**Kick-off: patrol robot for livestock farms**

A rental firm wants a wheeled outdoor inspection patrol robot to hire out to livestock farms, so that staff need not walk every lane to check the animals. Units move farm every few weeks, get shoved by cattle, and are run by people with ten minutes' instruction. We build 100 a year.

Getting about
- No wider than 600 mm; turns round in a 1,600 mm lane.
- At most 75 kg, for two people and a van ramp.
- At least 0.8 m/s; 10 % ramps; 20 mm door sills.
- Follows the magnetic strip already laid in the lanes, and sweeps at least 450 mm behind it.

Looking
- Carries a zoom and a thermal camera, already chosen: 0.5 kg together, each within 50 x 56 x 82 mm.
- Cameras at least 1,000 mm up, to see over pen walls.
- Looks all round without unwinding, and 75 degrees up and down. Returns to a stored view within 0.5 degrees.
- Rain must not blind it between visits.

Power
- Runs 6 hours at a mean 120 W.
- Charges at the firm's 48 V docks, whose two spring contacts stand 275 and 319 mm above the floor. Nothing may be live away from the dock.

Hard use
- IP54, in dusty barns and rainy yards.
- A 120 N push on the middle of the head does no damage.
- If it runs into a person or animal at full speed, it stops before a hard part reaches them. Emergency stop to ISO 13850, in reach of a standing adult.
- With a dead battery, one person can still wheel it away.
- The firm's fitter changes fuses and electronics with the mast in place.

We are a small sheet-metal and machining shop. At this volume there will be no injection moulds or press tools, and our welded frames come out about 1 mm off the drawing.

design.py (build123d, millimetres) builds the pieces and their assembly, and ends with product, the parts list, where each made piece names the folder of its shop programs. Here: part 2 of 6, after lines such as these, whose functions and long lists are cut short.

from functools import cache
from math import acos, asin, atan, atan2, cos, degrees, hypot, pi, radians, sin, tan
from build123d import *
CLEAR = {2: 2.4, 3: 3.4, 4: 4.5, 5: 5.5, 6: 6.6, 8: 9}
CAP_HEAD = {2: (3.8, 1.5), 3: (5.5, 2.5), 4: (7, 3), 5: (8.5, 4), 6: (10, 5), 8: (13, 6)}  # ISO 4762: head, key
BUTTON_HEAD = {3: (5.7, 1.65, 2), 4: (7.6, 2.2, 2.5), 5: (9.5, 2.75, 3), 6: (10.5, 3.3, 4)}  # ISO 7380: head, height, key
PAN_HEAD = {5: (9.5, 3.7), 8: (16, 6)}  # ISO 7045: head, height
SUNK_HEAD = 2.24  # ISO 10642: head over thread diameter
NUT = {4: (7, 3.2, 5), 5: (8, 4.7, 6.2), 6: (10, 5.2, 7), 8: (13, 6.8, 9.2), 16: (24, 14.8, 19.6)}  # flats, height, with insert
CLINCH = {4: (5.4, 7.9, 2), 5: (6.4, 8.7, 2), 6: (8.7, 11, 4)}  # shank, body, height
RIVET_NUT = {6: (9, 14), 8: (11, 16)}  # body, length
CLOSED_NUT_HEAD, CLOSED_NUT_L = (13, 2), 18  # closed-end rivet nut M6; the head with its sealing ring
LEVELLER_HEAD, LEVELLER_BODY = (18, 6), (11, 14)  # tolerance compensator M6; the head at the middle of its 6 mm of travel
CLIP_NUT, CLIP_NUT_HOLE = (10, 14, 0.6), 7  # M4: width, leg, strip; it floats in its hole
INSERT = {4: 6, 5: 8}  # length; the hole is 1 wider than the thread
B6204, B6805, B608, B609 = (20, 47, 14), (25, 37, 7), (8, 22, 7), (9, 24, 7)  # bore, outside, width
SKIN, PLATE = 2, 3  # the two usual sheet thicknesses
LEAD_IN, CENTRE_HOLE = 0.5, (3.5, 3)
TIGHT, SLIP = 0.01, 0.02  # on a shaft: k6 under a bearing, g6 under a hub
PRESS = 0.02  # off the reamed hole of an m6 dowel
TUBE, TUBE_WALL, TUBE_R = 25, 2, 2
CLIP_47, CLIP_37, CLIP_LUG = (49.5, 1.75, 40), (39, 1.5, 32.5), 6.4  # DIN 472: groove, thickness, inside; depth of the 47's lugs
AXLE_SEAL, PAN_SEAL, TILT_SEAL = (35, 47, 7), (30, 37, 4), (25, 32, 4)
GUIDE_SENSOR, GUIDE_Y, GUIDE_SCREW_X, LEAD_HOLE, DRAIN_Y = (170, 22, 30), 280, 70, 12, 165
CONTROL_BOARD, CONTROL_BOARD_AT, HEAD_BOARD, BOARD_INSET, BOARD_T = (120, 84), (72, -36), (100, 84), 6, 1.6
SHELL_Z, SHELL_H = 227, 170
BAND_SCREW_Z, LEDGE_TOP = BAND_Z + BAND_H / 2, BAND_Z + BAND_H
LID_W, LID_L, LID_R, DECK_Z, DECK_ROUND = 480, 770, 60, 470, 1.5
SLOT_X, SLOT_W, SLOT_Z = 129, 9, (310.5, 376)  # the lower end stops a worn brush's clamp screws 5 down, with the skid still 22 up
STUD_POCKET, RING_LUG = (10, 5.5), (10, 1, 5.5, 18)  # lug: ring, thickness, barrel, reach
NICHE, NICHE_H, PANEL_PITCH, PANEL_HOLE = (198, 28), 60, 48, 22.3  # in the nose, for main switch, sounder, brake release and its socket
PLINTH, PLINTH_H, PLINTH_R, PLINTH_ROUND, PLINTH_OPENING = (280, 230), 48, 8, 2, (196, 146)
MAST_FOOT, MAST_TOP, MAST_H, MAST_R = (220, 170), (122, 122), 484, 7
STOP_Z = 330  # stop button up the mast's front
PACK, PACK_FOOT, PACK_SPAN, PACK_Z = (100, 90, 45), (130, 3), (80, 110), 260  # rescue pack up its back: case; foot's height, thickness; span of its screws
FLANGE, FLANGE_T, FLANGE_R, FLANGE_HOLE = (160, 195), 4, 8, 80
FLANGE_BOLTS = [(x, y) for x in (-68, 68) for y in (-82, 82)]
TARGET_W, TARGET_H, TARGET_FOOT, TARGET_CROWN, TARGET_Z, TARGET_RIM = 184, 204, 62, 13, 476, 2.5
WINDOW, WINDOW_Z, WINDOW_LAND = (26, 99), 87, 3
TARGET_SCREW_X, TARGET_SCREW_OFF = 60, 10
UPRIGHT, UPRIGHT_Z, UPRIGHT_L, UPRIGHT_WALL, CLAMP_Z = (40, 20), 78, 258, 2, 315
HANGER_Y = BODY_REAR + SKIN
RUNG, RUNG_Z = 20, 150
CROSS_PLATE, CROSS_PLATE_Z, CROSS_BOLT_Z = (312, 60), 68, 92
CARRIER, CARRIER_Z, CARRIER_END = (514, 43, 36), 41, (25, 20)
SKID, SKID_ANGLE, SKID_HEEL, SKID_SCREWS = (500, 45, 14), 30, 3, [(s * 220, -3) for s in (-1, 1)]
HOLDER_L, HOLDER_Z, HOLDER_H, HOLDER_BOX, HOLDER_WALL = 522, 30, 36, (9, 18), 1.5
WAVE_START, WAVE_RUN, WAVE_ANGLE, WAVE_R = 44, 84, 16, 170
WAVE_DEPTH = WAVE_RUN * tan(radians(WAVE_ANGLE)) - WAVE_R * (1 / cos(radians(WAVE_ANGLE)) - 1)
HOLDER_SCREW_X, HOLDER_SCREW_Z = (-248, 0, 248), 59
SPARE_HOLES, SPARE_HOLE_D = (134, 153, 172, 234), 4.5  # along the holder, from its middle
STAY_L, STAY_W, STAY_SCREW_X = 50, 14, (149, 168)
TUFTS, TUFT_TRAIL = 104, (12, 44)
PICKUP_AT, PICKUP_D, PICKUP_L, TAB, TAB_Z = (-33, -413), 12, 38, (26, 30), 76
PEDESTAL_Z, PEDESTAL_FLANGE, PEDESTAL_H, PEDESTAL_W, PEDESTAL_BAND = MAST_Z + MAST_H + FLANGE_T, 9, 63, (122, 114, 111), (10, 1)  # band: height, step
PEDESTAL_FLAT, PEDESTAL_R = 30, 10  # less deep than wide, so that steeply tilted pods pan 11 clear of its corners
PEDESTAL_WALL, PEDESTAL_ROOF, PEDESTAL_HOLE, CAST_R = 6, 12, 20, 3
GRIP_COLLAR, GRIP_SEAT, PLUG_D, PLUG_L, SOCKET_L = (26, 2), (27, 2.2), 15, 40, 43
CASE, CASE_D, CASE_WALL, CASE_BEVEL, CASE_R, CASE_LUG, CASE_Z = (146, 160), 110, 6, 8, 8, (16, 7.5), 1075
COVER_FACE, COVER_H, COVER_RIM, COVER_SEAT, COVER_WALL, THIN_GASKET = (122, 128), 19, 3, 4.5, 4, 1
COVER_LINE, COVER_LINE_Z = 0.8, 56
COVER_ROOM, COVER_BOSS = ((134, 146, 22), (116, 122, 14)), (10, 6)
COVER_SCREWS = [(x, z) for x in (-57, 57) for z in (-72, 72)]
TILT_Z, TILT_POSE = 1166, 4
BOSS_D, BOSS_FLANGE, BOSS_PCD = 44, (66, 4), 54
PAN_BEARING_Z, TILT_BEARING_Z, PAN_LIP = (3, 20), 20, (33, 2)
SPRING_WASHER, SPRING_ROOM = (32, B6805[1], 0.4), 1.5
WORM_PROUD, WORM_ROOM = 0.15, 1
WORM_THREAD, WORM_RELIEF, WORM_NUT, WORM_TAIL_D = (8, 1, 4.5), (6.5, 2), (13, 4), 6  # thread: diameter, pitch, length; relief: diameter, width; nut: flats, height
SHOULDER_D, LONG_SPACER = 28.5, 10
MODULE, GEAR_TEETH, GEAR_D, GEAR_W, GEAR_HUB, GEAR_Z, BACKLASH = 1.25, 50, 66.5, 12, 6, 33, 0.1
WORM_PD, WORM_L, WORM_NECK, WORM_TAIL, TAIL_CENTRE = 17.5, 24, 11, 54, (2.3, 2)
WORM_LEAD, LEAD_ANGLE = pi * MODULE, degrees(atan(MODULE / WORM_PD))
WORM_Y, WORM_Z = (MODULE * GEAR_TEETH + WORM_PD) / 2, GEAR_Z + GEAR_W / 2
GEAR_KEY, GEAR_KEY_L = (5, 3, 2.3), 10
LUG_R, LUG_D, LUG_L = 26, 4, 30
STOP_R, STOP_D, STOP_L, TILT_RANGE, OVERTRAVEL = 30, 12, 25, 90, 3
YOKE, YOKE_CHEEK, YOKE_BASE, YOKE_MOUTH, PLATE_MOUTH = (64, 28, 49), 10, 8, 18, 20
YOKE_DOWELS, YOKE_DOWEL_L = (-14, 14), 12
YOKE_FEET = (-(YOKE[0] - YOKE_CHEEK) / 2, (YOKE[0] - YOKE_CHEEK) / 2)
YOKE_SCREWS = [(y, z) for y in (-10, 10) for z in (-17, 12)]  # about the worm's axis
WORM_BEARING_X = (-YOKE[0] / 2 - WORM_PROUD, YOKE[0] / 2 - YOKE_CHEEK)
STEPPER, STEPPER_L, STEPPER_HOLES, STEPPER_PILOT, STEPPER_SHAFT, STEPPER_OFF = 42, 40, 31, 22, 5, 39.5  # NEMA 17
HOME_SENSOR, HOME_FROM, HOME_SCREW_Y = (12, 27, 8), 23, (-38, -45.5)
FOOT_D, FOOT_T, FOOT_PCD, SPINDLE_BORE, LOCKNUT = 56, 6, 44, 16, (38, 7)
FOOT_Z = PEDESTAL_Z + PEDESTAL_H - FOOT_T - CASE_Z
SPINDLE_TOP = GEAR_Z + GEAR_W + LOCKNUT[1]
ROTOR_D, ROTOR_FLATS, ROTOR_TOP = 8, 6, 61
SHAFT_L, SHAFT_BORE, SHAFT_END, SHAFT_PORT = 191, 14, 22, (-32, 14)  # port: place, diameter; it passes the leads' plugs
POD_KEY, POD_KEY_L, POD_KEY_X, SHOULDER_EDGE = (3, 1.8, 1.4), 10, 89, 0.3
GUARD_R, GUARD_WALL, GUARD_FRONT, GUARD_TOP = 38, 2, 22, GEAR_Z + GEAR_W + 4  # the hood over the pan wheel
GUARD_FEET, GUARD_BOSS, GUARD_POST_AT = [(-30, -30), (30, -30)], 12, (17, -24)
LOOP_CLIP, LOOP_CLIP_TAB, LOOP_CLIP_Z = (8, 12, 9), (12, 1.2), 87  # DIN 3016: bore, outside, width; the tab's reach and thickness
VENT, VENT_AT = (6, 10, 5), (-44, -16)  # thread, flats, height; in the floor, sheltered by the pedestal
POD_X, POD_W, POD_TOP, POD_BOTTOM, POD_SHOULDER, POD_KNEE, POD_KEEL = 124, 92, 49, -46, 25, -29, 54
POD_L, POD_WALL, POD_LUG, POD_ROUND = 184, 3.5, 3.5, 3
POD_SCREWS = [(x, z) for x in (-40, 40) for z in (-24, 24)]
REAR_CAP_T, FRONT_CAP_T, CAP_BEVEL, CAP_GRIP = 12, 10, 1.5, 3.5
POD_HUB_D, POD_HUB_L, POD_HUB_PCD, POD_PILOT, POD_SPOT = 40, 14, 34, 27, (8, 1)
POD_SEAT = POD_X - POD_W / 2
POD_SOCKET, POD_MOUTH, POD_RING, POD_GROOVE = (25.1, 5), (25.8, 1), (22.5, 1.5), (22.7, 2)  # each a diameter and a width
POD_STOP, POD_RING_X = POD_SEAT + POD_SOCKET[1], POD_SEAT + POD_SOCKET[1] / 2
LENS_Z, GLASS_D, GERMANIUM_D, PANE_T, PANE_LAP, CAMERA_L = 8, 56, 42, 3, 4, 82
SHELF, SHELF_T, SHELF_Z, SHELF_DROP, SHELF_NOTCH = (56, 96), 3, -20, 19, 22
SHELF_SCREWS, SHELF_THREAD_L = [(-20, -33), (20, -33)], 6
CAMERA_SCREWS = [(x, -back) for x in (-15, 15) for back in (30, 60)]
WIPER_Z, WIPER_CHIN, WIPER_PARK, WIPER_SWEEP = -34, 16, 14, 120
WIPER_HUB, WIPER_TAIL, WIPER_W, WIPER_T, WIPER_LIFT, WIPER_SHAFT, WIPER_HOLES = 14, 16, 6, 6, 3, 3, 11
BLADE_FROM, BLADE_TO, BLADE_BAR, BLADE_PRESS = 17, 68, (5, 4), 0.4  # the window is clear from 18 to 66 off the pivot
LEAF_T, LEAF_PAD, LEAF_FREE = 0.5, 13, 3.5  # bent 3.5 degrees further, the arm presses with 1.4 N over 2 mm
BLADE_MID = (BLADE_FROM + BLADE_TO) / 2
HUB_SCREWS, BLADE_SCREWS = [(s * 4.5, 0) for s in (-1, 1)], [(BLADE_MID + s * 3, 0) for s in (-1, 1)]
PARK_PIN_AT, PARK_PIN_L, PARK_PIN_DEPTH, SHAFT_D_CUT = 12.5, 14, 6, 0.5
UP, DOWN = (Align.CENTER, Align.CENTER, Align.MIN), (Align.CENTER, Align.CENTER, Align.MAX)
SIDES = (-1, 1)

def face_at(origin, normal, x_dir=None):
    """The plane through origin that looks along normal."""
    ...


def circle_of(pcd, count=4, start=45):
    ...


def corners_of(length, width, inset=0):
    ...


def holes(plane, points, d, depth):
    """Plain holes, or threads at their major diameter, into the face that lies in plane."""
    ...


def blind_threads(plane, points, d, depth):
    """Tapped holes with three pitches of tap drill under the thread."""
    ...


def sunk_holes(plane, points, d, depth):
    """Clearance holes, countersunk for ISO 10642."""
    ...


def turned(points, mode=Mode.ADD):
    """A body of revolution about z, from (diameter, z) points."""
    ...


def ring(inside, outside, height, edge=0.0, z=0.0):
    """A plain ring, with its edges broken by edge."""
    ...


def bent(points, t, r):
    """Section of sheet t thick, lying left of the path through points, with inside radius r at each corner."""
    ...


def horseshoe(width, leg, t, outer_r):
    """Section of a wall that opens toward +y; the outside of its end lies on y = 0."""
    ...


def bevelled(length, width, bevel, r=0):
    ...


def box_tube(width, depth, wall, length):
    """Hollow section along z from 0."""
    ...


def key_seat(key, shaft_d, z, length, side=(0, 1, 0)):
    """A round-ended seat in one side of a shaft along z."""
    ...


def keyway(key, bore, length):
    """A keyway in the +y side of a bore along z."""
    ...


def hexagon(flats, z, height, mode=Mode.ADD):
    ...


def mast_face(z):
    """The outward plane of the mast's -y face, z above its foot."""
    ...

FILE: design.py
def mast_half(z, points, d):
    """The -y half of the tapered mast, with its edges square to the sheet, and holes at these points about the height z."""
    lift = PLATE * (MAST_FOOT[0] - MAST_TOP[0]) / 2 / MAST_H  # the inner edge stands on the plinth
    with BuildPart() as form:
        for view, foot, top, mode in zip((Plane.XZ, Plane.YZ), MAST_FOOT, MAST_TOP, (Mode.ADD, Mode.INTERSECT)):
            with BuildSketch(view):
                Polygon((-foot / 2, 0), (foot / 2, 0), (top / 2, MAST_H), (-top / 2, MAST_H), align=None)
            extrude(amount=MAST_H, both=True, mode=mode)
        fillet(form.edges().filter_by(lambda e: e.length > MAST_H), MAST_R)
        split(bisect_by=Plane.XZ)
        split(bisect_by=Plane.XY.offset(lift))
    outside = Shell(form.faces().filter_by(Plane.XY, reverse=True).filter_by(Plane.XZ, reverse=True))
    with BuildPart() as half:
        add(Solid.thicken(outside, -PLATE))
        holes(mast_face(z).offset(1), points, d, 2 * PLATE)
    return half.part


def make_mast_rear():
    return mast_half(PACK_Z, corners_of(*PACK_SPAN), RIVET_NUT[6][0])


def make_mast_front():
    return mast_half(STOP_Z, [(0, 0)], PANEL_HOLE)


def make_mast_flange():
    with BuildPart() as flange:
        with BuildSketch():
            RectangleRounded(*FLANGE, FLANGE_R)
            Circle(FLANGE_HOLE / 2, mode=Mode.SUBTRACT)
        extrude(amount=FLANGE_T)
        holes(Plane.XY.offset(FLANGE_T), FLANGE_BOLTS, 7, FLANGE_T)
    return flange.part


def target_screws():
    middle = DECK_Z + (PLINTH_H - PLATE) / 2
    return [(s * TARGET_SCREW_X, middle + e * TARGET_SCREW_OFF) for s in SIDES for e in SIDES]


def make_slotted_plate():
    """A wedge with three funnel-shaped windows. It lies on its back: y is up the mast, z away from it."""
    cell = (TARGET_W - TARGET_RIM) / 3
    thickness = lambda y: TARGET_FOOT + (TARGET_CROWN - TARGET_FOOT) * y / TARGET_H
    with BuildPart() as plate:
        with BuildSketch(Plane.YZ):
            Polygon((0, 0), (TARGET_H, 0), (TARGET_H, TARGET_CROWN), (0, TARGET_FOOT), align=None)
        extrude(amount=TARGET_W / 2, both=True)
        for k in (-1, 0, 1):
            with BuildSketch(face_at((k * cell, TARGET_H / 2, thickness(TARGET_H / 2)), (0, TARGET_FOOT - TARGET_CROWN, TARGET_H))):
                Rectangle(cell - TARGET_RIM, hypot(TARGET_H, TARGET_FOOT - TARGET_CROWN) - 2 * TARGET_RIM)
            with BuildSketch(face_at((k * cell, WINDOW_Z + WINDOW[1] / 2, WINDOW_LAND), (0, 0, 1))):
                Rectangle(*WINDOW)
            loft(ruled=True, mode=Mode.SUBTRACT)
            with Locations((k * cell, WINDOW_Z + WINDOW[1] / 2)):
                Box(*WINDOW, WINDOW_LAND, align=UP, mode=Mode.SUBTRACT)
        holes(face_at((0, 0, 0), (0, 0, -1)), [(x, TARGET_Z - z) for x, z in target_screws()], 5, INSERT[4] + 2)
    return plate.part


# ================================================================ brush
def make_upright():
    with BuildPart() as upright:
        box_tube(*UPRIGHT, UPRIGHT_WALL, UPRIGHT_L)
        face = face_at((0, -UPRIGHT[1] / 2, -UPRIGHT_Z), (0, -1, 0))
        holes(face, [(0, CLAMP_Z), (0, CROSS_BOLT_Z)], RIVET_NUT[8][0], UPRIGHT_WALL)
    return upright.part


def make_rung():
    with BuildPart() as rung:
        box_tube(RUNG, RUNG, TUBE_WALL, 2 * SLOT_X - UPRIGHT[0])
    return rung.part


def make_cross_plate():
    with BuildPart() as plate:
        with BuildSketch() as outline:
            Rectangle(*CROSS_PLATE, align=(Align.CENTER, Align.MIN))
            fillet(outline.vertices().group_by(Axis.Y)[0], 2)
            fillet(outline.vertices().group_by(Axis.Y)[-1], 8)
        extrude(amount=PLATE)
        holes(Plane.XY.offset(PLATE), [(s * SLOT_X, CROSS_BOLT_Z - CROSS_PLATE_Z) for s in SIDES], CLEAR[8], PLATE)
    return plate.part


def carrier_screws():
    return [*HOLDER_SCREW_X, *(s * x for s in SIDES for x in STAY_SCREW_X)]


def make_brush_carrier():
    length, width, height = CARRIER
    with BuildPart() as carrier:
        extrude(Plane.YZ * horseshoe(width, height, SKIN, 2 * SKIN), length / 2, both=True)
        holes(face_at((0, -width / 2, HOLDER_SCREW_Z - CARRIER_Z), (0, -1, 0)), [(x, 0) for x in carrier_screws()], CLINCH[5][0], SKIN)
        holes(Plane.XY.offset(SKIN), SKID_SCREWS, CLEAR[4], SKIN)
    return carrier.part


def make_carrier_end():
    """A short channel, open downward, that bridges the carrier's end."""
    with BuildPart() as end:
        extrude(Plane.XZ * horseshoe(CARRIER_END[0], CARRIER_END[1], SKIN, 2 * SKIN), CARRIER[1] / 2 - SKIN - 0.1, both=True)
    return end.part


def skid_section():
    """A ski, as (y, z) points under the middle of the carrier. Its sole lies below the holder."""
    _, width, height = SKID
    heel = SKIN - CARRIER[1] / 2
    nose, run = heel + width, (height - 1) / tan(radians(SKID_ANGLE))
    return [(heel, 0), (heel, SKID_HEEL - height), (heel + SKID_HEEL, -height), (nose - run, -height), (nose, -1), (nose, 0)]


def make_skid():
    """Lifts the brush over a sill."""
    with BuildPart() as skid:
        with BuildSketch(Plane.YZ):
            Polygon(*skid_section(), align=None)
        extrude(amount=SKID[0] / 2, both=True)
        sunk_holes(face_at((0, 0, -SKID[2]), (0, 0, -1), (-1, 0, 0)), SKID_SCREWS, 4, SKID[2])
    return skid.part


def make_sensor_tab():
    with BuildPart() as tab:
        with BuildSketch() as outline:
            Rectangle(*TAB, align=(Align.CENTER, Align.MAX))
            fillet(outline.vertices().group_by(Axis.Y)[0], 10)
        extrude(amount=PLATE)
        holes(Plane.XY.offset(PLATE), [(0, PICKUP_AT[1] - HANGER_Y + PLATE)], PICKUP_D + 0.4, PLATE)
    return tab.part


def make_brush_stay():
    """Props the holder at the crown of its bow. z = 0 is its middle."""
    crown = WAVE_START + WAVE_RUN
    with BuildPart() as stay:
        extrude(bent([(crown + STAY_L, 0), (crown - SKIN / 2, 0), (crown - SKIN / 2, 0.1 - WAVE_DEPTH)], SKIN, SKIN), STAY_W / 2, both=True)
        holes(Plane.XZ.offset(SKIN), [(x, 0) for x in STAY_SCREW_X], CLEAR[5], SKIN)
    return stay.part


def wave():
    """The line that the back of the brush holder follows: two bows between three flats."""
    half = [(WAVE_START, 0), (WAVE_START + WAVE_RUN, -WAVE_RUN * tan(radians(WAVE_ANGLE))), (WAVE_START + 2 * WAVE_RUN, 0), (HOLDER_L / 2, 0)]
    with BuildLine() as path:
        FilletPolyline(*[(-x, y) for x, y in half[::-1]], *half, radius=WAVE_R)
    return path.wire()


def holder_section():
    """h-shaped profile, as (y, z) points."""
    (width, height), wall = HOLDER_BOX, HOLDER_WALL
    return [(0, 0), (0, HOLDER_H), (-SKIN, HOLDER_H), (-SKIN, height), (2 - width, height), (-width, height - 2), (-width, 0),
            (wall - width, 0), (wall - width, height - 3), (-wall, height - 3), (-wall, 0)]


def spare_holes():
    """Outward planes at the open holes in the holder's flange."""
    path = wave()
    places = [(path @ u, (path % u).cross(Vector(0, 0, 1))) for u in (0.5 + s * run / path.length for s in SIDES for run in SPARE_HOLES)]
    return [Plane(point + out * SKIN + Vector(0, 0, HOLDER_SCREW_Z - HOLDER_Z), z_dir=out) for point, out in places]


def make_brush_holder():
    with BuildPart() as holder:
        with BuildSketch(Plane.YZ.offset(-HOLDER_L / 2)):
            Polygon(*holder_section(), align=None)
        sweep(path=wave())
        holes(Plane.XZ.offset(SKIN), [(x, HOLDER_SCREW_Z - HOLDER_Z) for x in HOLDER_SCREW_X], 6, SKIN)
        for face in spare_holes():
            holes(face.offset(1), [(0, 0)], SPARE_HOLE_D, 2 * SKIN)
    return holder.part


def make_bristles():
    """Bought strip brush; the bristles trail backward on the ground."""
    (width, height), wall, path = HOLDER_BOX, HOLDER_WALL, wave()
    with BuildPart() as brush:
        with BuildSketch(Plane.YZ.offset(-HOLDER_L / 2)):
            with Locations((-width / 2, (height - 3) / 2 - 0.5)):
                Rectangle(width - 2 * wall, height - 2)
        sweep(path=path)
        for k in range(TUFTS):
            along, stray = (k + 0.5) / TUFTS, 2 * (k * 7 % 3)
            with BuildSketch(face_at(path @ along, tuple(path % along), tuple(Vector(0, 0, 1).cross(path % along)))):
                Polygon((wall + 0.5 - width, -0.5), (-TUFT_TRAIL[1] - stray, -HOLDER_Z), (-TUFT_TRAIL[0] - stray, -HOLDER_Z), (-wall - 0.5, -0.5), align=None)
        extrude(amount=0.4 * HOLDER_L / TUFTS, both=True)
    return brush.part


# ================================================================ head
def pedestal_section(width, z, r=PEDESTAL_R):
    with BuildSketch(Plane.XY.offset(z)) as section:
        RectangleRounded(width, width - PEDESTAL_FLAT, r)
    return section.sketch


def pedestal_casting(stock=0):
    """The pedestal before its holes, with machining stock on top and underneath."""
    (foot, shoulder, top), (band, step) = PEDESTAL_W, PEDESTAL_BAND
    with BuildPart() as casting:
        with BuildSketch(Plane.XY.offset(-stock)):
            RectangleRounded(*FLANGE, FLANGE_R)
        extrude(amount=PEDESTAL_FLANGE + stock, taper=2)
        loft([pedestal_section(foot, PEDESTAL_FLANGE), pedestal_section(shoulder, PEDESTAL_H - band)], ruled=True)
        fillet(casting.faces().filter_by(Plane.XY).sort_by(Axis.Z)[1].inner_wires()[0].edges(), CAST_R)
        loft([pedestal_section(shoulder - 2 * step, PEDESTAL_H - band), pedestal_section(top, PEDESTAL_H)], ruled=True)
        if stock:
            extrude(casting.faces().sort_by(Axis.Z)[-1], stock, taper=3)
        room = pedestal_section(foot - 2 * PEDESTAL_WALL + 3, -PEDESTAL_FLANGE, 12)
        extrude(room, PEDESTAL_FLANGE + PEDESTAL_H - PEDESTAL_ROOF, taper=6, mode=Mode.SUBTRACT)
        fillet(casting.faces().filter_by(Plane.XY).sort_by(Axis.Z)[-3].edges(), CAST_R)
    return casting.part


def make_pedestal():
    with BuildPart() as pedestal:
        add(pedestal_casting())
        top = Plane.XY.offset(PEDESTAL_H)
        holes(top, [(0, 0)], FOOT_D, FOOT_T)
        holes(top.offset(-FOOT_T), [(0, 0)], *GRIP_SEAT)
        holes(top, [(0, 0)], PEDESTAL_HOLE, PEDESTAL_ROOF)
        holes(top, circle_of(FOOT_PCD), CLEAR[4], PEDESTAL_ROOF)
        holes(Plane.XY.offset(PEDESTAL_FLANGE), FLANGE_BOLTS, CLEAR[6], PEDESTAL_FLANGE)
    return pedestal.part


def make_pan_spindle():
    """Stands in the pedestal; z = 0 is the underside of the centre housing."""
    d, c, foot, seal, seat = B6805[0] - SLIP / 2, LEAD_IN, FOOT_D - 0.2, PAN_SEAL[0], PAN_BEARING_Z[0]
    with BuildPart() as spindle:
        turned([(SPINDLE_BORE, FOOT_Z), (foot - 2 * c, FOOT_Z), (foot, FOOT_Z + c), (foot, FOOT_Z + FOOT_T), (seal, FOOT_Z + FOOT_T), (seal, seat - 2),
                (SHOULDER_D, seat - c), (SHOULDER_D, seat), (d, seat), (d, SPINDLE_TOP - 1), (d - 2, SPINDLE_TOP), (SPINDLE_BORE, SPINDLE_TOP)])
        key_seat(GEAR_KEY, B6805[0], GEAR_Z + GEAR_KEY_L / 2, GEAR_KEY_L)
        holes(Plane.XY.offset(FOOT_Z + FOOT_T), circle_of(FOOT_PCD), 4, FOOT_T)
    return spindle.part


def boss_outside(top):
    """The flange and spigot that the pan hub and the tilt cartridges share."""
    (flange_d, flange_t), spigot, c = BOSS_FLANGE, BOSS_D - 0.04, LEAD_IN
    return [(flange_d - 2 * c, -flange_t), (flange_d, c - flange_t), (flange_d, 0), (spigot, 0), (spigot, top - c), (spigot - 2 * c, top)]


def boss_screw_holes():
    sunk_holes(face_at((0, 0, -BOSS_FLANGE[1]), (0, 0, -1)), circle_of(BOSS_PCD), 4, BOSS_FLANGE[1])


def make_pan_hub():
    bore, lip, mouth, c = B6805[1], PAN_BEARING_Z[1] + B6805[2], -BOSS_FLANGE[1], LEAD_IN
    with BuildPart() as hub:
        turned([*boss_outside(lip + PAN_LIP[1]), (PAN_LIP[0], lip + PAN_LIP[1]), (PAN_LIP[0], lip), (bore, lip), (bore, mouth + c), (bore + 2 * c, mouth)])
        with Locations((0, 0, PAN_BEARING_Z[0])):
            Cylinder(CLIP_37[0] / 2, CLIP_37[1] + 0.1, align=DOWN, mode=Mode.SUBTRACT)
        boss_screw_holes()
    return hub.part


def make_tilt_cartridge():
    """In the left one a wave washer takes up the housing's tolerance, and presses the shaft's stack into the right one."""
    bore, top, seal, mouth, c = B6805[1], TILT_BEARING_Z + B6805[2], TILT_SEAL[1], B6805[0] + 2, LEAD_IN
    with BuildPart() as cartridge:
        turned([*boss_outside(top), (bore + 2 * c, top), (bore, top - c), (bore, TILT_BEARING_Z), (seal + 2 * c, TILT_BEARING_Z), (seal, TILT_BEARING_Z - c),
                (seal, -TILT_SEAL[2] / 2), (mouth, -TILT_SEAL[2] / 2), (mouth, -BOSS_FLANGE[1])])
        boss_screw_holes()
    return cartridge.part


def make_long_spacer():
    with BuildPart() as sleeve:
        ring(B6805[0] + 0.1, SHOULDER_D, LONG_SPACER)
    return sleeve.part


def make_stop_post():
    """Reaches up to the tilt wheel's face, so that the lug meets it at its root."""
    with BuildPart() as post:
        turned([(0, 0), (STOP_D, 0), (STOP_D, STOP_L - LEAD_IN), (STOP_D - 2 * LEAD_IN, STOP_L), (0, STOP_L)])
        blind_threads(face_at((0, 0, 0), (0, 0, -1)), [(0, 0)], 6, 12)
    return post.part


def worm_groove():
    """Radius of the root, and width of the groove there."""
    return WORM_PD / 2 - 1.25 * MODULE, WORM_LEAD / 2 - 2 * 1.25 * MODULE * tan(radians(20))


def worm_relief():
    """Both ends of the groove behind the nut's thread. It reaches under the 609, so that the nut bears on the ring."""
    return [WORM_BEARING_X[0] + s * WORM_RELIEF[1] / 2 for s in SIDES]


def worm_blank():
    c, outside, end, (size, pitch, length), (low, high) = LEAD_IN, WORM_PD + 2 * MODULE, WORM_BEARING_X[1] + B608[2], WORM_THREAD, worm_relief()
    slip, fixed, tight, near, far = WORM_TAIL_D - SLIP, B609[0] + TIGHT / 2, B608[0] + TIGHT / 2, WORM_BEARING_X[0] + B609[2], WORM_BEARING_X[1]
    with BuildPart() as blank:
        turned([(0, TAIL_CENTRE[1] - WORM_TAIL), (TAIL_CENTRE[0], -WORM_TAIL), (slip - 2 * c, -WORM_TAIL), (slip, c - WORM_TAIL), (slip, low - length),
                (size, low - length + pitch), (size, low), (WORM_RELIEF[0], low), (WORM_RELIEF[0], high),
                (size, high), (fixed, high + c), (fixed, near),
                (WORM_NECK, near), (WORM_NECK, -WORM_L / 2), (outside - 6, -WORM_L / 2), (outside, 2 - WORM_L / 2), (outside, WORM_L / 2 - 2), (outside - 6, WORM_L / 2),
                (WORM_NECK, WORM_L / 2), (WORM_NECK, far), (tight, far), (tight, end - c), (tight - 2 * c, end), (CENTRE_HOLE[0], end), (0, end - CENTRE_HOLE[1])])
    return blank.part


def make_worm():
    """One start, right-handed, 4 degrees of lead: it locks itself. It runs in grease."""
    (root, width), depth = worm_groove(), 2.25 * MODULE + 0.2
    flank = depth * tan(radians(20))
    with BuildPart() as turn:
        with BuildLine() as helix:
            Helix(WORM_LEAD, WORM_LEAD, root)
        with BuildSketch(Plane.XZ):
            Polygon((root, -width / 2), (root + depth, -width / 2 - flank), (root + depth, width / 2 + flank), (root, width / 2), align=None)
        sweep(path=helix.wire(), is_frenet=True)
    with BuildPart() as worm:
        add(worm_blank())
        for k in range(-4, 4):
            add(turn.part.moved(Pos(0, 0, k * WORM_LEAD)), mode=Mode.SUBTRACT)
    return worm.part


def make_worm_yoke():
    """Both seats of a worm, H7, bored from one side of one block; z = 0 is the worm's axis, which runs along x. Two dowels set it in mesh."""
    length, width, height = YOKE
    foot = CASE_WALL - WORM_Z
    with BuildPart() as yoke:
        with Locations((0, 0, foot)):
            Box(length, width, height, align=UP)
        with BuildSketch(Plane.XZ):
            with Locations((0, foot + YOKE_BASE + height)):
                RectangleRounded(length - 2 * YOKE_CHEEK, 2 * height, 7)
        extrude(amount=width / 2, both=True, mode=Mode.SUBTRACT)
        end = face_at((-length / 2, 0, 0), (-1, 0, 0), (0, -1, 0))
        holes(end, [(0, 0)], B608[1], WORM_BEARING_X[1] + B608[2] + WORM_ROOM + length / 2)
        holes(end, [(0, 0)], B609[1], B609[2] - WORM_PROUD)
        with Locations(end):
            Cone(B609[1] / 2, B609[1] / 2 + LEAD_IN, LEAD_IN, align=DOWN, mode=Mode.SUBTRACT)
        holes(end, [(0, 0)], YOKE_MOUTH, length)
        holes(end, YOKE_SCREWS, 3, YOKE_CHEEK)
        blind_threads(face_at((0, 0, foot), (0, 0, -1)), [(x, 0) for x in YOKE_FEET], 5, 10.5)
        holes(face_at((0, 0, foot), (0, 0, -1)), [(x, 0) for x in YOKE_DOWELS], LUG_D + SLIP, YOKE_BASE)
        blind_threads(Plane.XY.offset(foot + height), [(YOKE_FEET[1], y) for y in fork_screws()], 3, 5)
    return yoke.part


def fork_screws():
    return sorted({y for y, _ in YOKE_SCREWS})


def make_motor_plate():
    """Holds the stepper on slots, to tension the belt, and clamps the outer ring of the worm's fixed bearing."""
    with BuildPart() as plate:
        with BuildSketch() as outline:
            with Locations((0, STEPPER_OFF)):
                Rectangle(STEPPER, STEPPER + 2)
            with Locations((0, YOKE_SCREWS[0][1] - 6)):
                Rectangle(YOKE[1] + 2, STEPPER_OFF + 10, align=(Align.CENTER, Align.MIN))
            fillet(outline.vertices(), 2.5)
            with Locations((0, STEPPER_OFF)):
                SlotCenterToCenter(1.5, STEPPER_PILOT + 0.4, rotation=90, mode=Mode.SUBTRACT)
                with Locations(*corners_of(STEPPER_HOLES, STEPPER_HOLES)):
                    SlotCenterToCenter(1.5, CLEAR[3], rotation=90, mode=Mode.SUBTRACT)
        extrude(amount=PLATE)
        holes(Plane.XY.offset(PLATE), [(0, 0)], PLATE_MOUTH, PLATE)
        holes(Plane.XY.offset(PLATE), YOKE_SCREWS, CLEAR[3], PLATE)
    return plate.part


def make_rotor_fork():
    """Turns the slip ring's rotor with the housing; the pan axis is its origin."""
    x, (near, far) = YOKE_FEET[1], [WORM_Y + y for y in fork_screws()]
    with BuildPart() as fork:
        with BuildSketch() as outline:
            Polygon((-8, -5), (10, -5), (x + 5, near - 8), (x + 5, far + 5), (x - 5, far + 5), (x - 5, near - 4), (4, 10), (-8, 10), align=None)
            fillet(outline.vertices(), 2)
            with Locations((0, -5)):
                RectangleRounded(ROTOR_FLATS + 1, 10 + ROTOR_D + 2, 1, mode=Mode.SUBTRACT)
        extrude(amount=SKIN)
        holes(Plane.XY.offset(SKIN), [(x, near), (x, far)], CLEAR[3], SKIN)
    return fork.part


def guard_outline(r):
    """Round behind the pan axis and straight ahead of it, on the housing's floor."""
    with BuildSketch(Plane.XY.offset(CASE_WALL)) as outline:
        with BuildLine():
            Polyline((-r, 0), (-r, GUARD_FRONT), (r, GUARD_FRONT), (r, 0))
            ThreePointArc((r, 0), (0, -r), (-r, 0))
        make_face()
    return outline.sketch


def clip_seat():
    """The rear face of the guard's post, at the clip's screw."""
    return face_at((GUARD_POST_AT[0], GUARD_POST_AT[1] - GUARD_BOSS / 2, LOOP_CLIP_Z), (0, -1, 0))


def make_wheel_guard():
    """Slides over the pan wheel from behind, and keeps every lead from its teeth and its lug. Its post holds the pods' leads off the tilt wheel."""
    height, depth = GUARD_TOP - CASE_WALL, INSERT[4] + 2
    with BuildPart() as guard:
        extrude(guard_outline(GUARD_R), height, dir=(0, 0, 1))
        fillet(guard.edges().group_by(Axis.Z)[-1].sort_by(Axis.Y)[:-1], GUARD_WALL)
        with BuildSketch(Plane.XY.offset(GUARD_TOP - GUARD_WALL)):
            with Locations(GUARD_POST_AT):
                RectangleRounded(GUARD_BOSS, GUARD_BOSS, GUARD_WALL)
        extrude(amount=LOOP_CLIP_Z + GUARD_BOSS / 2 - GUARD_TOP + GUARD_WALL)
        with Locations(*[(x, y, CASE_WALL) for x, y in GUARD_FEET]):
            Cylinder(GUARD_BOSS / 2, depth + GUARD_WALL, align=UP)
        extrude(guard_outline(GUARD_R - GUARD_WALL), height - GUARD_WALL, dir=(0, 0, 1), mode=Mode.SUBTRACT)
        extrude(guard_outline(LOCKNUT[0] / 2 + 1), height, dir=(0, 0, 1), mode=Mode.SUBTRACT)
        with Locations((0, -GUARD_R, CASE_WALL)):
            Box(HOME_SENSOR[0] + 2, GUARD_BOSS, HOME_SENSOR[2] + 1, align=UP, mode=Mode.SUBTRACT)
        holes(face_at((0, 0, CASE_WALL), (0, 0, -1), (-1, 0, 0)), GUARD_FEET, 5, depth)
        holes(clip_seat(), [(0, 0)], 5, depth)
    return guard.part


def case_section():
    """The extruded ring of the centre housing, with a screw lug in each corner."""
    room = CASE[0] - 2 * CASE_WALL, CASE[1] - 2 * CASE_WALL
    with BuildSketch() as hollow:
        Rectangle(*room)
        with Locations(*corners_of(*room)):
            Rectangle(2 * CASE_LUG[0], 2 * CASE_LUG[1], mode=Mode.SUBTRACT)
        fillet(hollow.vertices(), 1)
    with BuildSketch() as section:
        add(bevelled(*CASE, CASE_BEVEL, CASE_R))
        add(hollow.sketch, mode=Mode.SUBTRACT)
    return section.sketch


def drive_walls():
    """Frames of the floor, the right cheek and the left cheek about their axes: z inward, y toward the worm."""
    return [Plane.XY] + [face_at((s * CASE[0] / 2, 0, TILT_Z - CASE_Z), (-s, 0, 0), (0, -s, 0)) for s in (1, -1)]


def stop_posts():
    """On the right cheek, where the lug meets them just past the tilt's range."""
    gap = (LUG_D + STOP_D) / 2
    angle = radians(TILT_RANGE + OVERTRAVEL) + acos((LUG_R ** 2 + STOP_R ** 2 - gap ** 2) / (2 * LUG_R * STOP_R))
    return [(s * STOP_R * sin(angle), -STOP_R * cos(angle)) for s in SIDES]


def make_centre_housing():
    with BuildPart() as case:
        extrude(Plane.XZ.shift_origin((0, 0, CASE[1] / 2)) * case_section(), CASE_D / 2, both=True)
        for e in SIDES:
            blind_threads(face_at((0, e * CASE_D / 2, CASE[1] / 2), (0, e, 0)), COVER_SCREWS, 4, 9)
        for k, wall in enumerate(drive_walls()):
            outside = face_at(wall.origin, tuple(-wall.z_dir), tuple(-wall.x_dir))
            holes(outside, [(0, 0)], BOSS_D, CASE_WALL)
            with Locations(outside):
                Cone(BOSS_D / 2, BOSS_D / 2 + LEAD_IN, LEAD_IN, align=DOWN, mode=Mode.SUBTRACT)
            holes(outside, circle_of(BOSS_PCD), 4, CASE_WALL)
            if k < 2:
                holes(outside, [(x, WORM_Y) for x in YOKE_FEET], CLEAR[5], CASE_WALL)
                holes(outside, [(x, WORM_Y) for x in YOKE_DOWELS], LUG_D - PRESS, CASE_WALL)
                sunk_holes(outside, [(0, y) for y in HOME_SCREW_Y], 3, CASE_WALL)
            if k == 0:
                sunk_holes(outside, GUARD_FEET, 4, CASE_WALL)
                holes(wall.offset(CASE_WALL), [VENT_AT], VENT[0], CASE_WALL)
            if k == 1:
                sunk_holes(outside, stop_posts(), 6, CASE_WALL)
    return case.part


def cover_casting(stock=0):
    """The cover before its holes, with machining stock on the rim and the bosses."""
    depth, (boss_d, boss_h) = COVER_H - COVER_WALL, COVER_BOSS
    with BuildPart() as casting:
        extrude(Pos(0, 0, -stock) * bevelled(*CASE, CASE_BEVEL, CASE_R), COVER_RIM + stock)
        loft([Pos(0, 0, COVER_RIM) * bevelled(*CASE, CASE_BEVEL, CASE_R), Pos(0, 0, COVER_H) * bevelled(*COVER_FACE, 2, 2)], ruled=True)
        with BuildSketch(Plane.YZ):
            with Locations(*[(s * COVER_LINE_Z, COVER_H) for s in SIDES]):
                RegularPolygon(COVER_LINE, 4)
        extrude(amount=CASE[0] / 2, both=True, mode=Mode.SUBTRACT)
        loft([bevelled(*COVER_ROOM[0]), Pos(0, 0, depth) * bevelled(*COVER_ROOM[1])], ruled=True, mode=Mode.SUBTRACT)
        fillet(casting.faces().filter_by(Plane.XY).group_by(Axis.Z)[-2].edges(), CAST_R)
        if stock:
            extrude(bevelled(*COVER_ROOM[0]), -stock, mode=Mode.SUBTRACT)
        with Locations(*[(x, y, depth) for x, y in corners_of(*HEAD_BOARD, BOARD_INSET)]):
            Cone(boss_d / 2 - 0.05 * (boss_h + stock), boss_d / 2, boss_h + stock, align=DOWN)
        fillet([wire.edge() for wire in casting.faces().filter_by(Plane.XY).group_by(Axis.Z)[-2][0].inner_wires()], SKIN)
    return casting.part


def make_housing_cover():
    with BuildPart() as cover:
        add(cover_casting())
        holes(Plane.XY.offset(COVER_H), COVER_SCREWS, 8, COVER_H - COVER_SEAT)
        holes(Plane.XY.offset(COVER_H), COVER_SCREWS, CLEAR[4], COVER_H)
        blind_threads(face_at((0, 0, COVER_H - COVER_WALL - COVER_BOSS[1]), (0, 0, -1)), corners_of(*HEAD_BOARD, BOARD_INSET), 3, 5.5)
    return cover.part


def make_cover_gasket():
    with BuildPart() as gasket:
        extrude(bevelled(CASE[0] - 1, CASE[1] - 1, CASE_BEVEL, CASE_R), THIN_GASKET)
        extrude(bevelled(*COVER_ROOM[0]), THIN_GASKET, mode=Mode.SUBTRACT)
        holes(Plane.XY.offset(THIN_GASKET), COVER_SCREWS, CLEAR[4], THIN_GASKET)
    return gasket.part


def shaft_stations():
    """Along the tilt shaft: the left bearing's shoulder, and the wheel's."""
    half = CASE[0] / 2
    return TILT_BEARING_Z + SPRING_ROOM + B6805[2] - half, half - GEAR_Z - GEAR_W


def pod_screws():
    """On the shaft's -x side, where a screw through each hub keeps its pod on."""
    return [face_at((-SHAFT_END / 2, 0, s * (POD_SEAT + POD_WALL + POD_HUB_L / 2)), (-1, 0, 0)) for s in SIDES]


def make_tilt_shaft():
    """Hollow, for the pods' cables. Wheel and bearings slide on, h5. The wheel's key is on +y, the pods' keys on +x, the cable port on -x."""
    d, stub, c, edge, end, (left, right) = B6805[0] - SLIP / 2, SHAFT_END - SLIP, LEAD_IN, SHOULDER_EDGE, SHAFT_L / 2, shaft_stations()
    near, far = [POD_RING_X + s * POD_GROOVE[1] / 2 for s in SIDES]
    tip = [(d, near), (POD_GROOVE[0], near), (POD_GROOVE[0], far), (d, far),
           (d, POD_STOP - edge), (d - 2 * edge, POD_STOP), (stub, POD_STOP), (stub, end - c), (stub - 2 * c, end), (SHAFT_BORE, end)]
    with BuildPart() as shaft:
        turned([*[(across, -z) for across, z in tip[::-1]], (d, left), (SHOULDER_D, left), (SHOULDER_D, right), (d, right), *tip])
        key_seat(GEAR_KEY, B6805[0], right + GEAR_W / 2, GEAR_KEY_L)
        for s, side in zip(SIDES, pod_screws()):
            key_seat(POD_KEY, SHAFT_END, s * POD_KEY_X, POD_KEY_L, side=(1, 0, 0))
            holes(side, [(0, 0)], 4, SHAFT_END / 2)
        holes(face_at((-SHOULDER_D / 2, 0, SHAFT_PORT[0]), (-1, 0, 0)), [(0, 0)], SHAFT_PORT[1], SHOULDER_D / 2)
    return shaft.part


def make_pod_hub():
    """Its spigot centres it in the pod's wall, inside on z = 0. The floor of its socket stops on the shaft's shoulder."""
    bore, pilot, c, edge, top, floor = SHAFT_END, POD_PILOT - 0.1, LEAD_IN, SHOULDER_EDGE, POD_HUB_L, POD_SOCKET[1] - POD_WALL
    with BuildPart() as hub:
        turned([(POD_MOUTH[0], -POD_WALL), (pilot - 2 * edge, -POD_WALL), (pilot, edge - POD_WALL), (pilot, 0), (POD_HUB_D, 0), (POD_HUB_D, top - c),
                (POD_HUB_D - 2 * c, top), (bore + 2 * c, top), (bore, top - c), (bore, floor + edge), (bore + 2 * edge, floor),
                (POD_SOCKET[0], floor), (POD_SOCKET[0], POD_MOUTH[1] - POD_WALL)])
        keyway(POD_KEY, bore, top)
        holes(Plane.XY.offset(top), circle_of(POD_HUB_PCD), 3, top)
        back = face_at((0, -POD_HUB_D / 2, top / 2), (0, -1, 0))
        holes(back, [(0, 0)], *POD_SPOT)
        holes(back, [(0, 0)], CLEAR[4], POD_HUB_D / 2)
    return hub.part

def pod_outline(inset=0, chin=False):
    """Arched top, straight sides and a bevelled keel, about the tilt axis's height."""
    side = POD_W / 2
    with BuildSketch() as outline:
        with BuildLine():
            Polyline((-side, POD_SHOULDER), (-side, POD_KNEE), (-POD_KEEL / 2, POD_BOTTOM), (POD_KEEL / 2, POD_BOTTOM), (side, POD_KNEE), (side, POD_SHOULDER))
            ThreePointArc((side, POD_SHOULDER), (0, POD_TOP), (-side, POD_SHOULDER))
        make_face()
        if inset:
            offset(amount=-inset)
        fillet(outline.vertices(), POD_ROUND)
        if chin:
            with Locations((0, WIPER_Z)):
                Circle(WIPER_CHIN)
            fillet(outline.vertices().filter_by(lambda v: abs(v.X) < WIPER_CHIN and v.Y < WIPER_Z), 8)
    return outline.sketch


def pod_room():
    """The inside of the pod's profile, round its four screw lugs."""
    with BuildSketch() as room:
        add(pod_outline(POD_WALL))
        for x, z in POD_SCREWS:
            with Locations((x * (1 + POD_LUG / abs(x)), z * (1 + POD_LUG / abs(z)))):
                RectangleRounded(4 * POD_LUG, 4 * POD_LUG, POD_LUG, mode=Mode.SUBTRACT)
    return room.sketch


def make_pod_body():
    """Extruded along z; it meets the tilt shaft with its -x side."""
    with BuildPart() as pod:
        extrude(pod_outline(), POD_L / 2, both=True)
        extrude(pod_room(), POD_L / 2, both=True, mode=Mode.SUBTRACT)
        for e in SIDES:
            blind_threads(face_at((0, 0, e * POD_L / 2), (0, 0, e)), POD_SCREWS, 3, 8)
        side = face_at((-POD_W / 2, 0, 0), (-1, 0, 0))
        holes(side, [(0, 0)], POD_PILOT, POD_WALL)
        sunk_holes(side, circle_of(POD_HUB_PCD), 3, POD_WALL)
    return pod.part


def cap(thickness, pane=0, wiper=0):
    """A pod's end cap; z = 0 is the face on the gasket. wiper: 1 for the right pod's, -1 for its mirror image."""
    with BuildPart() as plate:
        extrude(pod_outline(chin=wiper), thickness)
        chamfer(plate.faces().sort_by(Axis.Z)[-1].edges(), CAP_BEVEL)
        face = Plane.XY.offset(thickness)
        holes(face, POD_SCREWS, 6, thickness - CAP_GRIP)
        holes(face, POD_SCREWS, CLEAR[3], thickness)
        if pane:
            holes(face, [(0, LENS_Z)], pane + 1, PANE_T)
            holes(face, [(0, LENS_Z)], pane - 2 * PANE_LAP, thickness)
            blind_threads(face_at((0, 0, 0), (0, 0, -1), (-1, 0, 0)), SHELF_SCREWS, 3, SHELF_THREAD_L)
        if wiper:
            holes(face, [(0, WIPER_Z)], WIPER_SHAFT + 0.2, thickness)
            holes(face, wiper_screws(), 4.5, PANE_T)
            holes(face, wiper_screws(), CLEAR[2], thickness)
            holes(face, park_pin(wiper), LUG_D - PRESS, PARK_PIN_DEPTH)
            holes(face, park_pin(wiper), LUG_D - 0.2, PARK_PIN_DEPTH + 1)
    return plate.part


def wiper_screws():
    return [(s * WIPER_HOLES / 2, WIPER_Z) for s in SIDES]


def park_pin(side):
    """The tail of the wiper's hub parks against this pin; its encoder counts from there."""
    place = Vector(PARK_PIN_AT, (WIPER_W + LUG_D) / 2).rotate(Axis.Z, -WIPER_PARK)
    return [(side * place.X, WIPER_Z + place.Y)]


def make_pod_rear_cap():
    return cap(REAR_CAP_T)


def make_zoom_cap():
    return cap(FRONT_CAP_T, GLASS_D, wiper=1)


def make_thermal_cap():
    return cap(FRONT_CAP_T, GERMANIUM_D, wiper=-1)


def make_pod_gasket():
    with BuildPart() as gasket:
        extrude(pod_outline(), THIN_GASKET)
        extrude(pod_room(), THIN_GASKET, mode=Mode.SUBTRACT)
        holes(Plane.XY.offset(THIN_GASKET), POD_SCREWS, 3.2, THIN_GASKET)
    return gasket.part


def make_camera_shelf():
    """Hangs on a front cap, in that cap's frame: y up, z toward the window."""
    width, length = SHELF
    with BuildPart() as shelf:
        extrude(Plane.YZ * bent([(SHELF_Z, -length), (SHELF_Z, 0), (SHELF_Z - SHELF_DROP, 0)], SHELF_T, SHELF_T), width / 2, both=True)
        with BuildSketch(Plane.XZ):
            RectangleRounded(SHELF_NOTCH, SHELF_NOTCH, 2)  # round the wiper motor
        extrude(amount=-2 * POD_BOTTOM, mode=Mode.SUBTRACT)
        holes(Plane.XY, SHELF_SCREWS, CLEAR[3], SHELF_T)
        holes(face_at((0, SHELF_Z - SHELF_T, 0), (0, -1, 0)), CAMERA_SCREWS, CLEAR[3], SHELF_T)
    return shelf.part


def make_wiper_hub():
    with BuildPart() as hub:
        with BuildSketch() as outline:
            Circle(WIPER_HUB / 2)
            with Locations((-WIPER_TAIL / 2, 0)):
                SlotOverall(WIPER_TAIL, WIPER_W)
            fillet(outline.vertices().filter_by(lambda v: -WIPER_HUB / 2 < v.X < 0), 3)
        extrude(amount=WIPER_T)
        holes(Plane.XY.offset(WIPER_T), [(0, 0)], WIPER_SHAFT, WIPER_T)
        holes(Plane.XY.offset(WIPER_T), HUB_SCREWS, 2, WIPER_T)
        holes(face_at((0, WIPER_HUB / 2, WIPER_T / 2), (0, 1, 0)), [(0, 0)], 3, WIPER_HUB / 2)
    return hub.part


def make_wiper_arm():
    """A leaf spring, in its hub's frame. It presses on the middle of the blade, and stops the hub on the shaft's end."""
    root, foot = WIPER_HUB / 2, BLADE_BAR[1]
    path = [(-root, WIPER_T), (root + 1.5, WIPER_T), (BLADE_MID - LEAF_PAD / 2, foot), (BLADE_MID + LEAF_PAD / 2, foot)]
    with BuildPart() as arm:
        extrude(Plane.XZ * bent(path, LEAF_T, 4 * LEAF_T), WIPER_W / 2, both=True)
        holes(Plane.XY.offset(WIPER_T + LEAF_T), HUB_SCREWS + BLADE_SCREWS, CLEAR[2], WIPER_T)
    return arm.part


def make_blade_carrier():
    with BuildPart() as carrier:
        with BuildSketch():
            with Locations((BLADE_MID, 0)):
                RectangleRounded(BLADE_TO - BLADE_FROM, BLADE_BAR[0], 1)
        extrude(amount=BLADE_BAR[1])
        holes(Plane.XY.offset(BLADE_BAR[1]), BLADE_SCREWS, 2, BLADE_BAR[1])
    return carrier.part


# ================================================================ standard parts
def shank(d, length, top=0):
    tip = min(0.12 * d, 0.6)
    return [(0, -length), (d - 2 * tip, -length), (d, tip - length), (d, top)]


@cache
def make_cap_screw(d, length):
    head, key = CAP_HEAD[d]
    with BuildPart() as screw:
        turned([*shank(d, length), (head, 0), (head, 0.9 * d), (head - 0.2 * d, d), (0, d)])
        hexagon(key, 0.45 * d, d, Mode.SUBTRACT)
    return screw.part


def domed(d, length, head, height, rim):
    turned([*shank(d, length), (head, 0), (head, rim), (0, rim)])
    with BuildSketch(Plane.XZ) as crown:
        with BuildLine():
            Polyline((0.2 * head, height), (0, height), (0, rim), (head / 2, rim))
            RadiusArc((0.2 * head, height), (head / 2, rim), head / 2)
        make_face()
    revolve(crown.sketch, Axis.Z)


@cache
def make_button_screw(d, length):
    head, height, key = BUTTON_HEAD[d]
    with BuildPart() as screw:
        domed(d, length, head, height, 0.15 * height)
        hexagon(key, 0.4 * height, height, Mode.SUBTRACT)
    return screw.part


@cache
def make_pan_screw(d, length):
    head, height = PAN_HEAD[d]
    with BuildPart() as screw:
        domed(d, length, head, height, 0.45 * height)
        with Locations((0, 0, height)):
            for turn in (0, 90):
                Box(0.5 * head, 0.12 * head, 0.55 * height, rotation=(0, 0, turn), align=DOWN, mode=Mode.SUBTRACT)
    return screw.part


@cache
def make_sunk_screw(d, length):
    with BuildPart() as screw:
        turned([*shank(d, length, (1 - SUNK_HEAD) * d / 2), (SUNK_HEAD * d, 0), (0, 0)])
        hexagon(0.62 * d, -0.44 * d, d, Mode.SUBTRACT)
    return screw.part


@cache
def make_set_screw(d, length):
    with BuildPart() as screw:
        turned([*shank(d, length), (0, 0)])
        hexagon(d / 2, -0.4 * length, length, Mode.SUBTRACT)
    return screw.part


@cache
def make_nut(d, flats, height, total=0):
    """A hexagon nut; with total, one with a nylon insert."""
    with BuildPart() as nut:
        hexagon(flats, 0, height)
        edge = 0.08 * flats
        turned([(0, 0), (flats, 0), (flats + 4 * edge, 2 * edge), (flats + 4 * edge, height - 2 * edge), (flats, height), (0, height)], Mode.INTERSECT)
        if total:
            turned([(0, height), (0.94 * flats, height), (0.8 * flats, total), (0, total)])
        holes(Plane.XY.offset(total or height), [(0, 0)], d, total or height)
    return nut.part


def make_lock_nut(d):
    return make_nut(d, *NUT[d])


@cache
def make_ring(inside, outside, height, edge=0.0, z=0.0):
    """Washers, inserts, standoffs, rivet nuts and bearing rings."""
    with BuildPart() as part:
        ring(inside, outside, height, edge, z)
    return part.part


def make_inner_ring(bore, outside, width):
    return make_ring(bore, bore + 0.32 * (outside - bore), width, 0.3)


def make_outer_ring(bore, outside, width):
    return make_ring(bore + 0.32 * (outside - bore) + 0.6, outside, width, 0.3)


@cache
def make_clinch_nut(d):
    neck, body, height = CLINCH[d]
    with BuildPart() as nut:
        turned([(d, -0.9), (neck, -0.9), (neck, 0), (body, 0), (body, height), (d, height)])
    return nut.part


def make_closed_nut():
    """Its head spaces a hatch off the deck; z = 0 is the deck."""
    (head, height), body = CLOSED_NUT_HEAD, RIVET_NUT[6][0]
    with BuildPart() as nut:
        turned([(0, -CLOSED_NUT_L), (body, -CLOSED_NUT_L), (body, 0), (head, 0), (head, height), (6, height), (6, 2 - CLOSED_NUT_L), (0, 2 - CLOSED_NUT_L)])
    return nut.part


def make_leveller():
    """Riveted in at z = 0. Its head is turned up to the beam by the screw that enters it."""
    (head, height), (body, length) = LEVELLER_HEAD, LEVELLER_BODY
    with BuildPart() as nut:
        turned([(6, -length), (body, -length), (body, 0), (head, 0), (head, height), (CLEAR[6], height), (CLEAR[6], 0), (6, 0)])
    return nut.part


def make_clip_nut():
    """Astride the shell's rim, on the axis of its screw: y is up, and z = 0 is the shell's outside."""
    (width, leg, t), rim = CLIP_NUT, SHELL_Z + SHELL_H - BAND_SCREW_Z
    with BuildPart() as nut:
        with BuildSketch(Plane.YZ) as section:
            with Locations((rim, -SKIN / 2)):
                Rectangle(leg, SKIN + 2 * t, align=(Align.MAX, Align.CENTER))
            fillet(section.vertices().group_by(Axis.X)[-1], t)
            with Locations((rim - t, -SKIN / 2)):
                Rectangle(leg, SKIN, align=(Align.MAX, Align.CENTER), mode=Mode.SUBTRACT)
        extrude(amount=width / 2, both=True)
        with Locations((0, 0, -SKIN - t)):
            Cylinder(3, 3, align=DOWN)
        holes(Plane.XY.offset(t), [(0, 0)], CLIP_NUT_HOLE, t)
        holes(Plane.XY, [(0, 0)], 4, leg)
    return nut.part


def make_wave_washer(inside, outside, t, room):
    """Split, so that it clings in its bore. Three waves, drawn 0.15 into each face that it presses."""
    swing = (room + 0.3 - t) / 2
    with BuildPart() as washer:
        with BuildLine() as rims:
            for d in (inside, outside):
                Spline(*[(x, y, (room - t) / 2 + swing * cos(3 * atan2(y, x))) for x, y in circle_of(d, 24, 0)], periodic=True)
        extrude(Face.make_surface_from_curves(*rims.edges()), t, dir=(0, 0, 1))
        Box(2, outside, 4 * room, align=(Align.CENTER, Align.MIN, Align.CENTER), mode=Mode.SUBTRACT)
    return washer.part


def make_ring_lug():
    outside, t, barrel, reach = RING_LUG
    with BuildPart() as lug:
        Cylinder(outside / 2, t, align=UP)
        Box(reach / 2 + 1, barrel - 1, t, align=(Align.MIN, Align.CENTER, Align.MIN))
        with BuildSketch(face_at((reach / 2, 0, t / 2), (1, 0, 0))):
            Circle(barrel / 2)
        extrude(amount=reach / 2)
        holes(Plane.XY.offset(t), [(0, 0)], 5.3, t)
    return lug.part


@cache
def make_dowel(length):
    with BuildPart() as pin:
        Cylinder(LUG_D / 2, length, align=UP)
        chamfer(pin.edges().filter_by(GeomType.CIRCLE), 0.4)
    return pin.part


@cache
def make_key(width, length):
    """DIN 6885 A, along z, standing on y = 0."""
    with BuildPart() as key:
        with BuildSketch(face_at((0, 0, 0), (0, 1, 0), (0, 0, 1))):
            SlotOverall(length - 0.1, width)
        extrude(amount=width)
    return key.part


@cache
def make_circlip(groove, thickness, inside, lug=0):
    with BuildPart() as clip:
        ring(inside, groove, thickness)
        if lug:
            ears = [(groove - lug) / 2 * Vector(s * sin(radians(15)), cos(radians(15))) for s in SIDES]
            with Locations(*ears):
                Cylinder(lug / 2 - 0.05, thickness, align=UP)
            holes(Plane.XY.offset(thickness), ears, 2.5, thickness)
        Box(4, groove, 2 * thickness, align=(Align.CENTER, Align.MIN, Align.CENTER), mode=Mode.SUBTRACT)
    return clip.part


def make_shaft_circlip(groove, thickness, outside, lug):
    ears = [(groove + lug) / 2 * Vector(s * sin(radians(16)), cos(radians(16))) for s in SIDES]
    with BuildPart() as clip:
        ring(groove, outside, thickness)
        with Locations(*ears):
            Cylinder(lug / 2 - 0.05, thickness, align=UP)
        holes(Plane.XY.offset(thickness), ears, 2, thickness)
        Box(2, outside, 2 * thickness, align=(Align.CENTER, Align.MIN, Align.CENTER), mode=Mode.SUBTRACT)
    return clip.part


def make_o_ring(bore, cord):
    with BuildPart() as seal:
        Torus((bore + cord) / 2, cord / 2)
    return seal.part


def make_vent():
    d, flats, height = VENT
    with BuildPart() as plug:
        turned([*shank(d, CASE_WALL), (0, 0)])
        hexagon(flats, 0, height)
        holes(face_at((0, 0, -CASE_WALL), (0, 0, -1)), [(0, 0)], d / 2, CASE_WALL + height - 1)
    return plug.part


def make_loop_clip():
    """A lined P-clip. Its tab lies on z = 0, about the screw, and the leads run along y."""
    (bore, outside, width), (reach, t) = LOOP_CLIP, LOOP_CLIP_TAB
    with BuildPart() as clip:
        with BuildSketch(Plane.XZ):
            with Locations((-reach, 0)):
                Rectangle(reach + width / 2, t, align=(Align.MIN, Align.MIN))
            with Locations((-reach, outside / 2)):
                Circle(outside / 2)
                Circle(bore / 2, mode=Mode.SUBTRACT)
        extrude(amount=width / 2, both=True)
        holes(Plane.XY.offset(t), [(0, 0)], CLEAR[4], t)
    return clip.part


@cache
def make_lip_seal(shaft, outside, width):
    """The closed side is at z = width."""
    with BuildPart() as seal:
        turned([(outside - 0.6, 0), (outside, 0.3), (outside, width - 0.3), (outside - 0.6, width), (shaft + 1, width), (shaft, 0.3 * width), (shaft + 1, 0),
                (shaft + 2.5, 0), (shaft + 2.5, 0.7 * width), (outside - 2.5, 0.7 * width), (outside - 2.5, 0)])
    return seal.part


def make_grommet(hole, wall, bore, ways=((0, 0),)):
    """Sits in a hole whose outer face is z = 0."""
    with BuildPart() as grommet:
        turned([(0, 1.5), (hole + 4, 1.5), (hole + 4, 0), (hole, 0), (hole, -wall), (hole + 2, -wall), (hole - 1, -wall - 1.5), (0, -wall - 1.5)])
        holes(Plane.XY.offset(1.5), ways, bore, wall + 3)
    return grommet.part


def make_drain_valve():
    """Flush with the floor, on z = 0; its duckbill hangs below and is shut."""
    hole = LEAD_HOLE
    with BuildPart() as valve:
        turned([(6, 0.8), (hole + 2, 0.8), (hole + 2, 0), (hole, 0), (hole, -PLATE), (hole + 4, -PLATE), (hole + 4, -PLATE - 1.5), (8, -PLATE - 1.5),
                (3, -PLATE - 9), (0, -PLATE - 9), (0, -PLATE - 8), (6, -PLATE - 1)])
    return valve.part


def make_cable_grip():
    """Hangs by its collar, at z = 0, under the spindle's foot. It holds the head's plug, and takes the weight of the mast's cables off the slip ring."""
    (collar, height), body, bore = GRIP_COLLAR, PEDESTAL_HOLE - 0.2, PLUG_D - 0.1
    with BuildPart() as grip:
        turned([(bore, height), (collar, height), (collar, 0), (body, 0), (body, -PEDESTAL_ROOF), (bore, -PEDESTAL_ROOF)])
    return grip.part


def make_head_plug():
    """M12, 17 poles; the slip ring's leads enter at z = 0."""
    with BuildPart() as plug:
        turned([*shank(12, PLUG_L + 8, -PLUG_L), (PLUG_D, -PLUG_L), (PLUG_D, 0), (0, 0)])
    return plug.part


def make_mast_socket():
    with BuildPart() as socket:
        turned([(0, -SOCKET_L), (12, -SOCKET_L), (PLUG_D, 10 - SOCKET_L), (PLUG_D, -12), (PLUG_D + 1, -12), (PLUG_D + 1, 0), (12, 0), (12, -9), (0, -9)])
    return socket.part
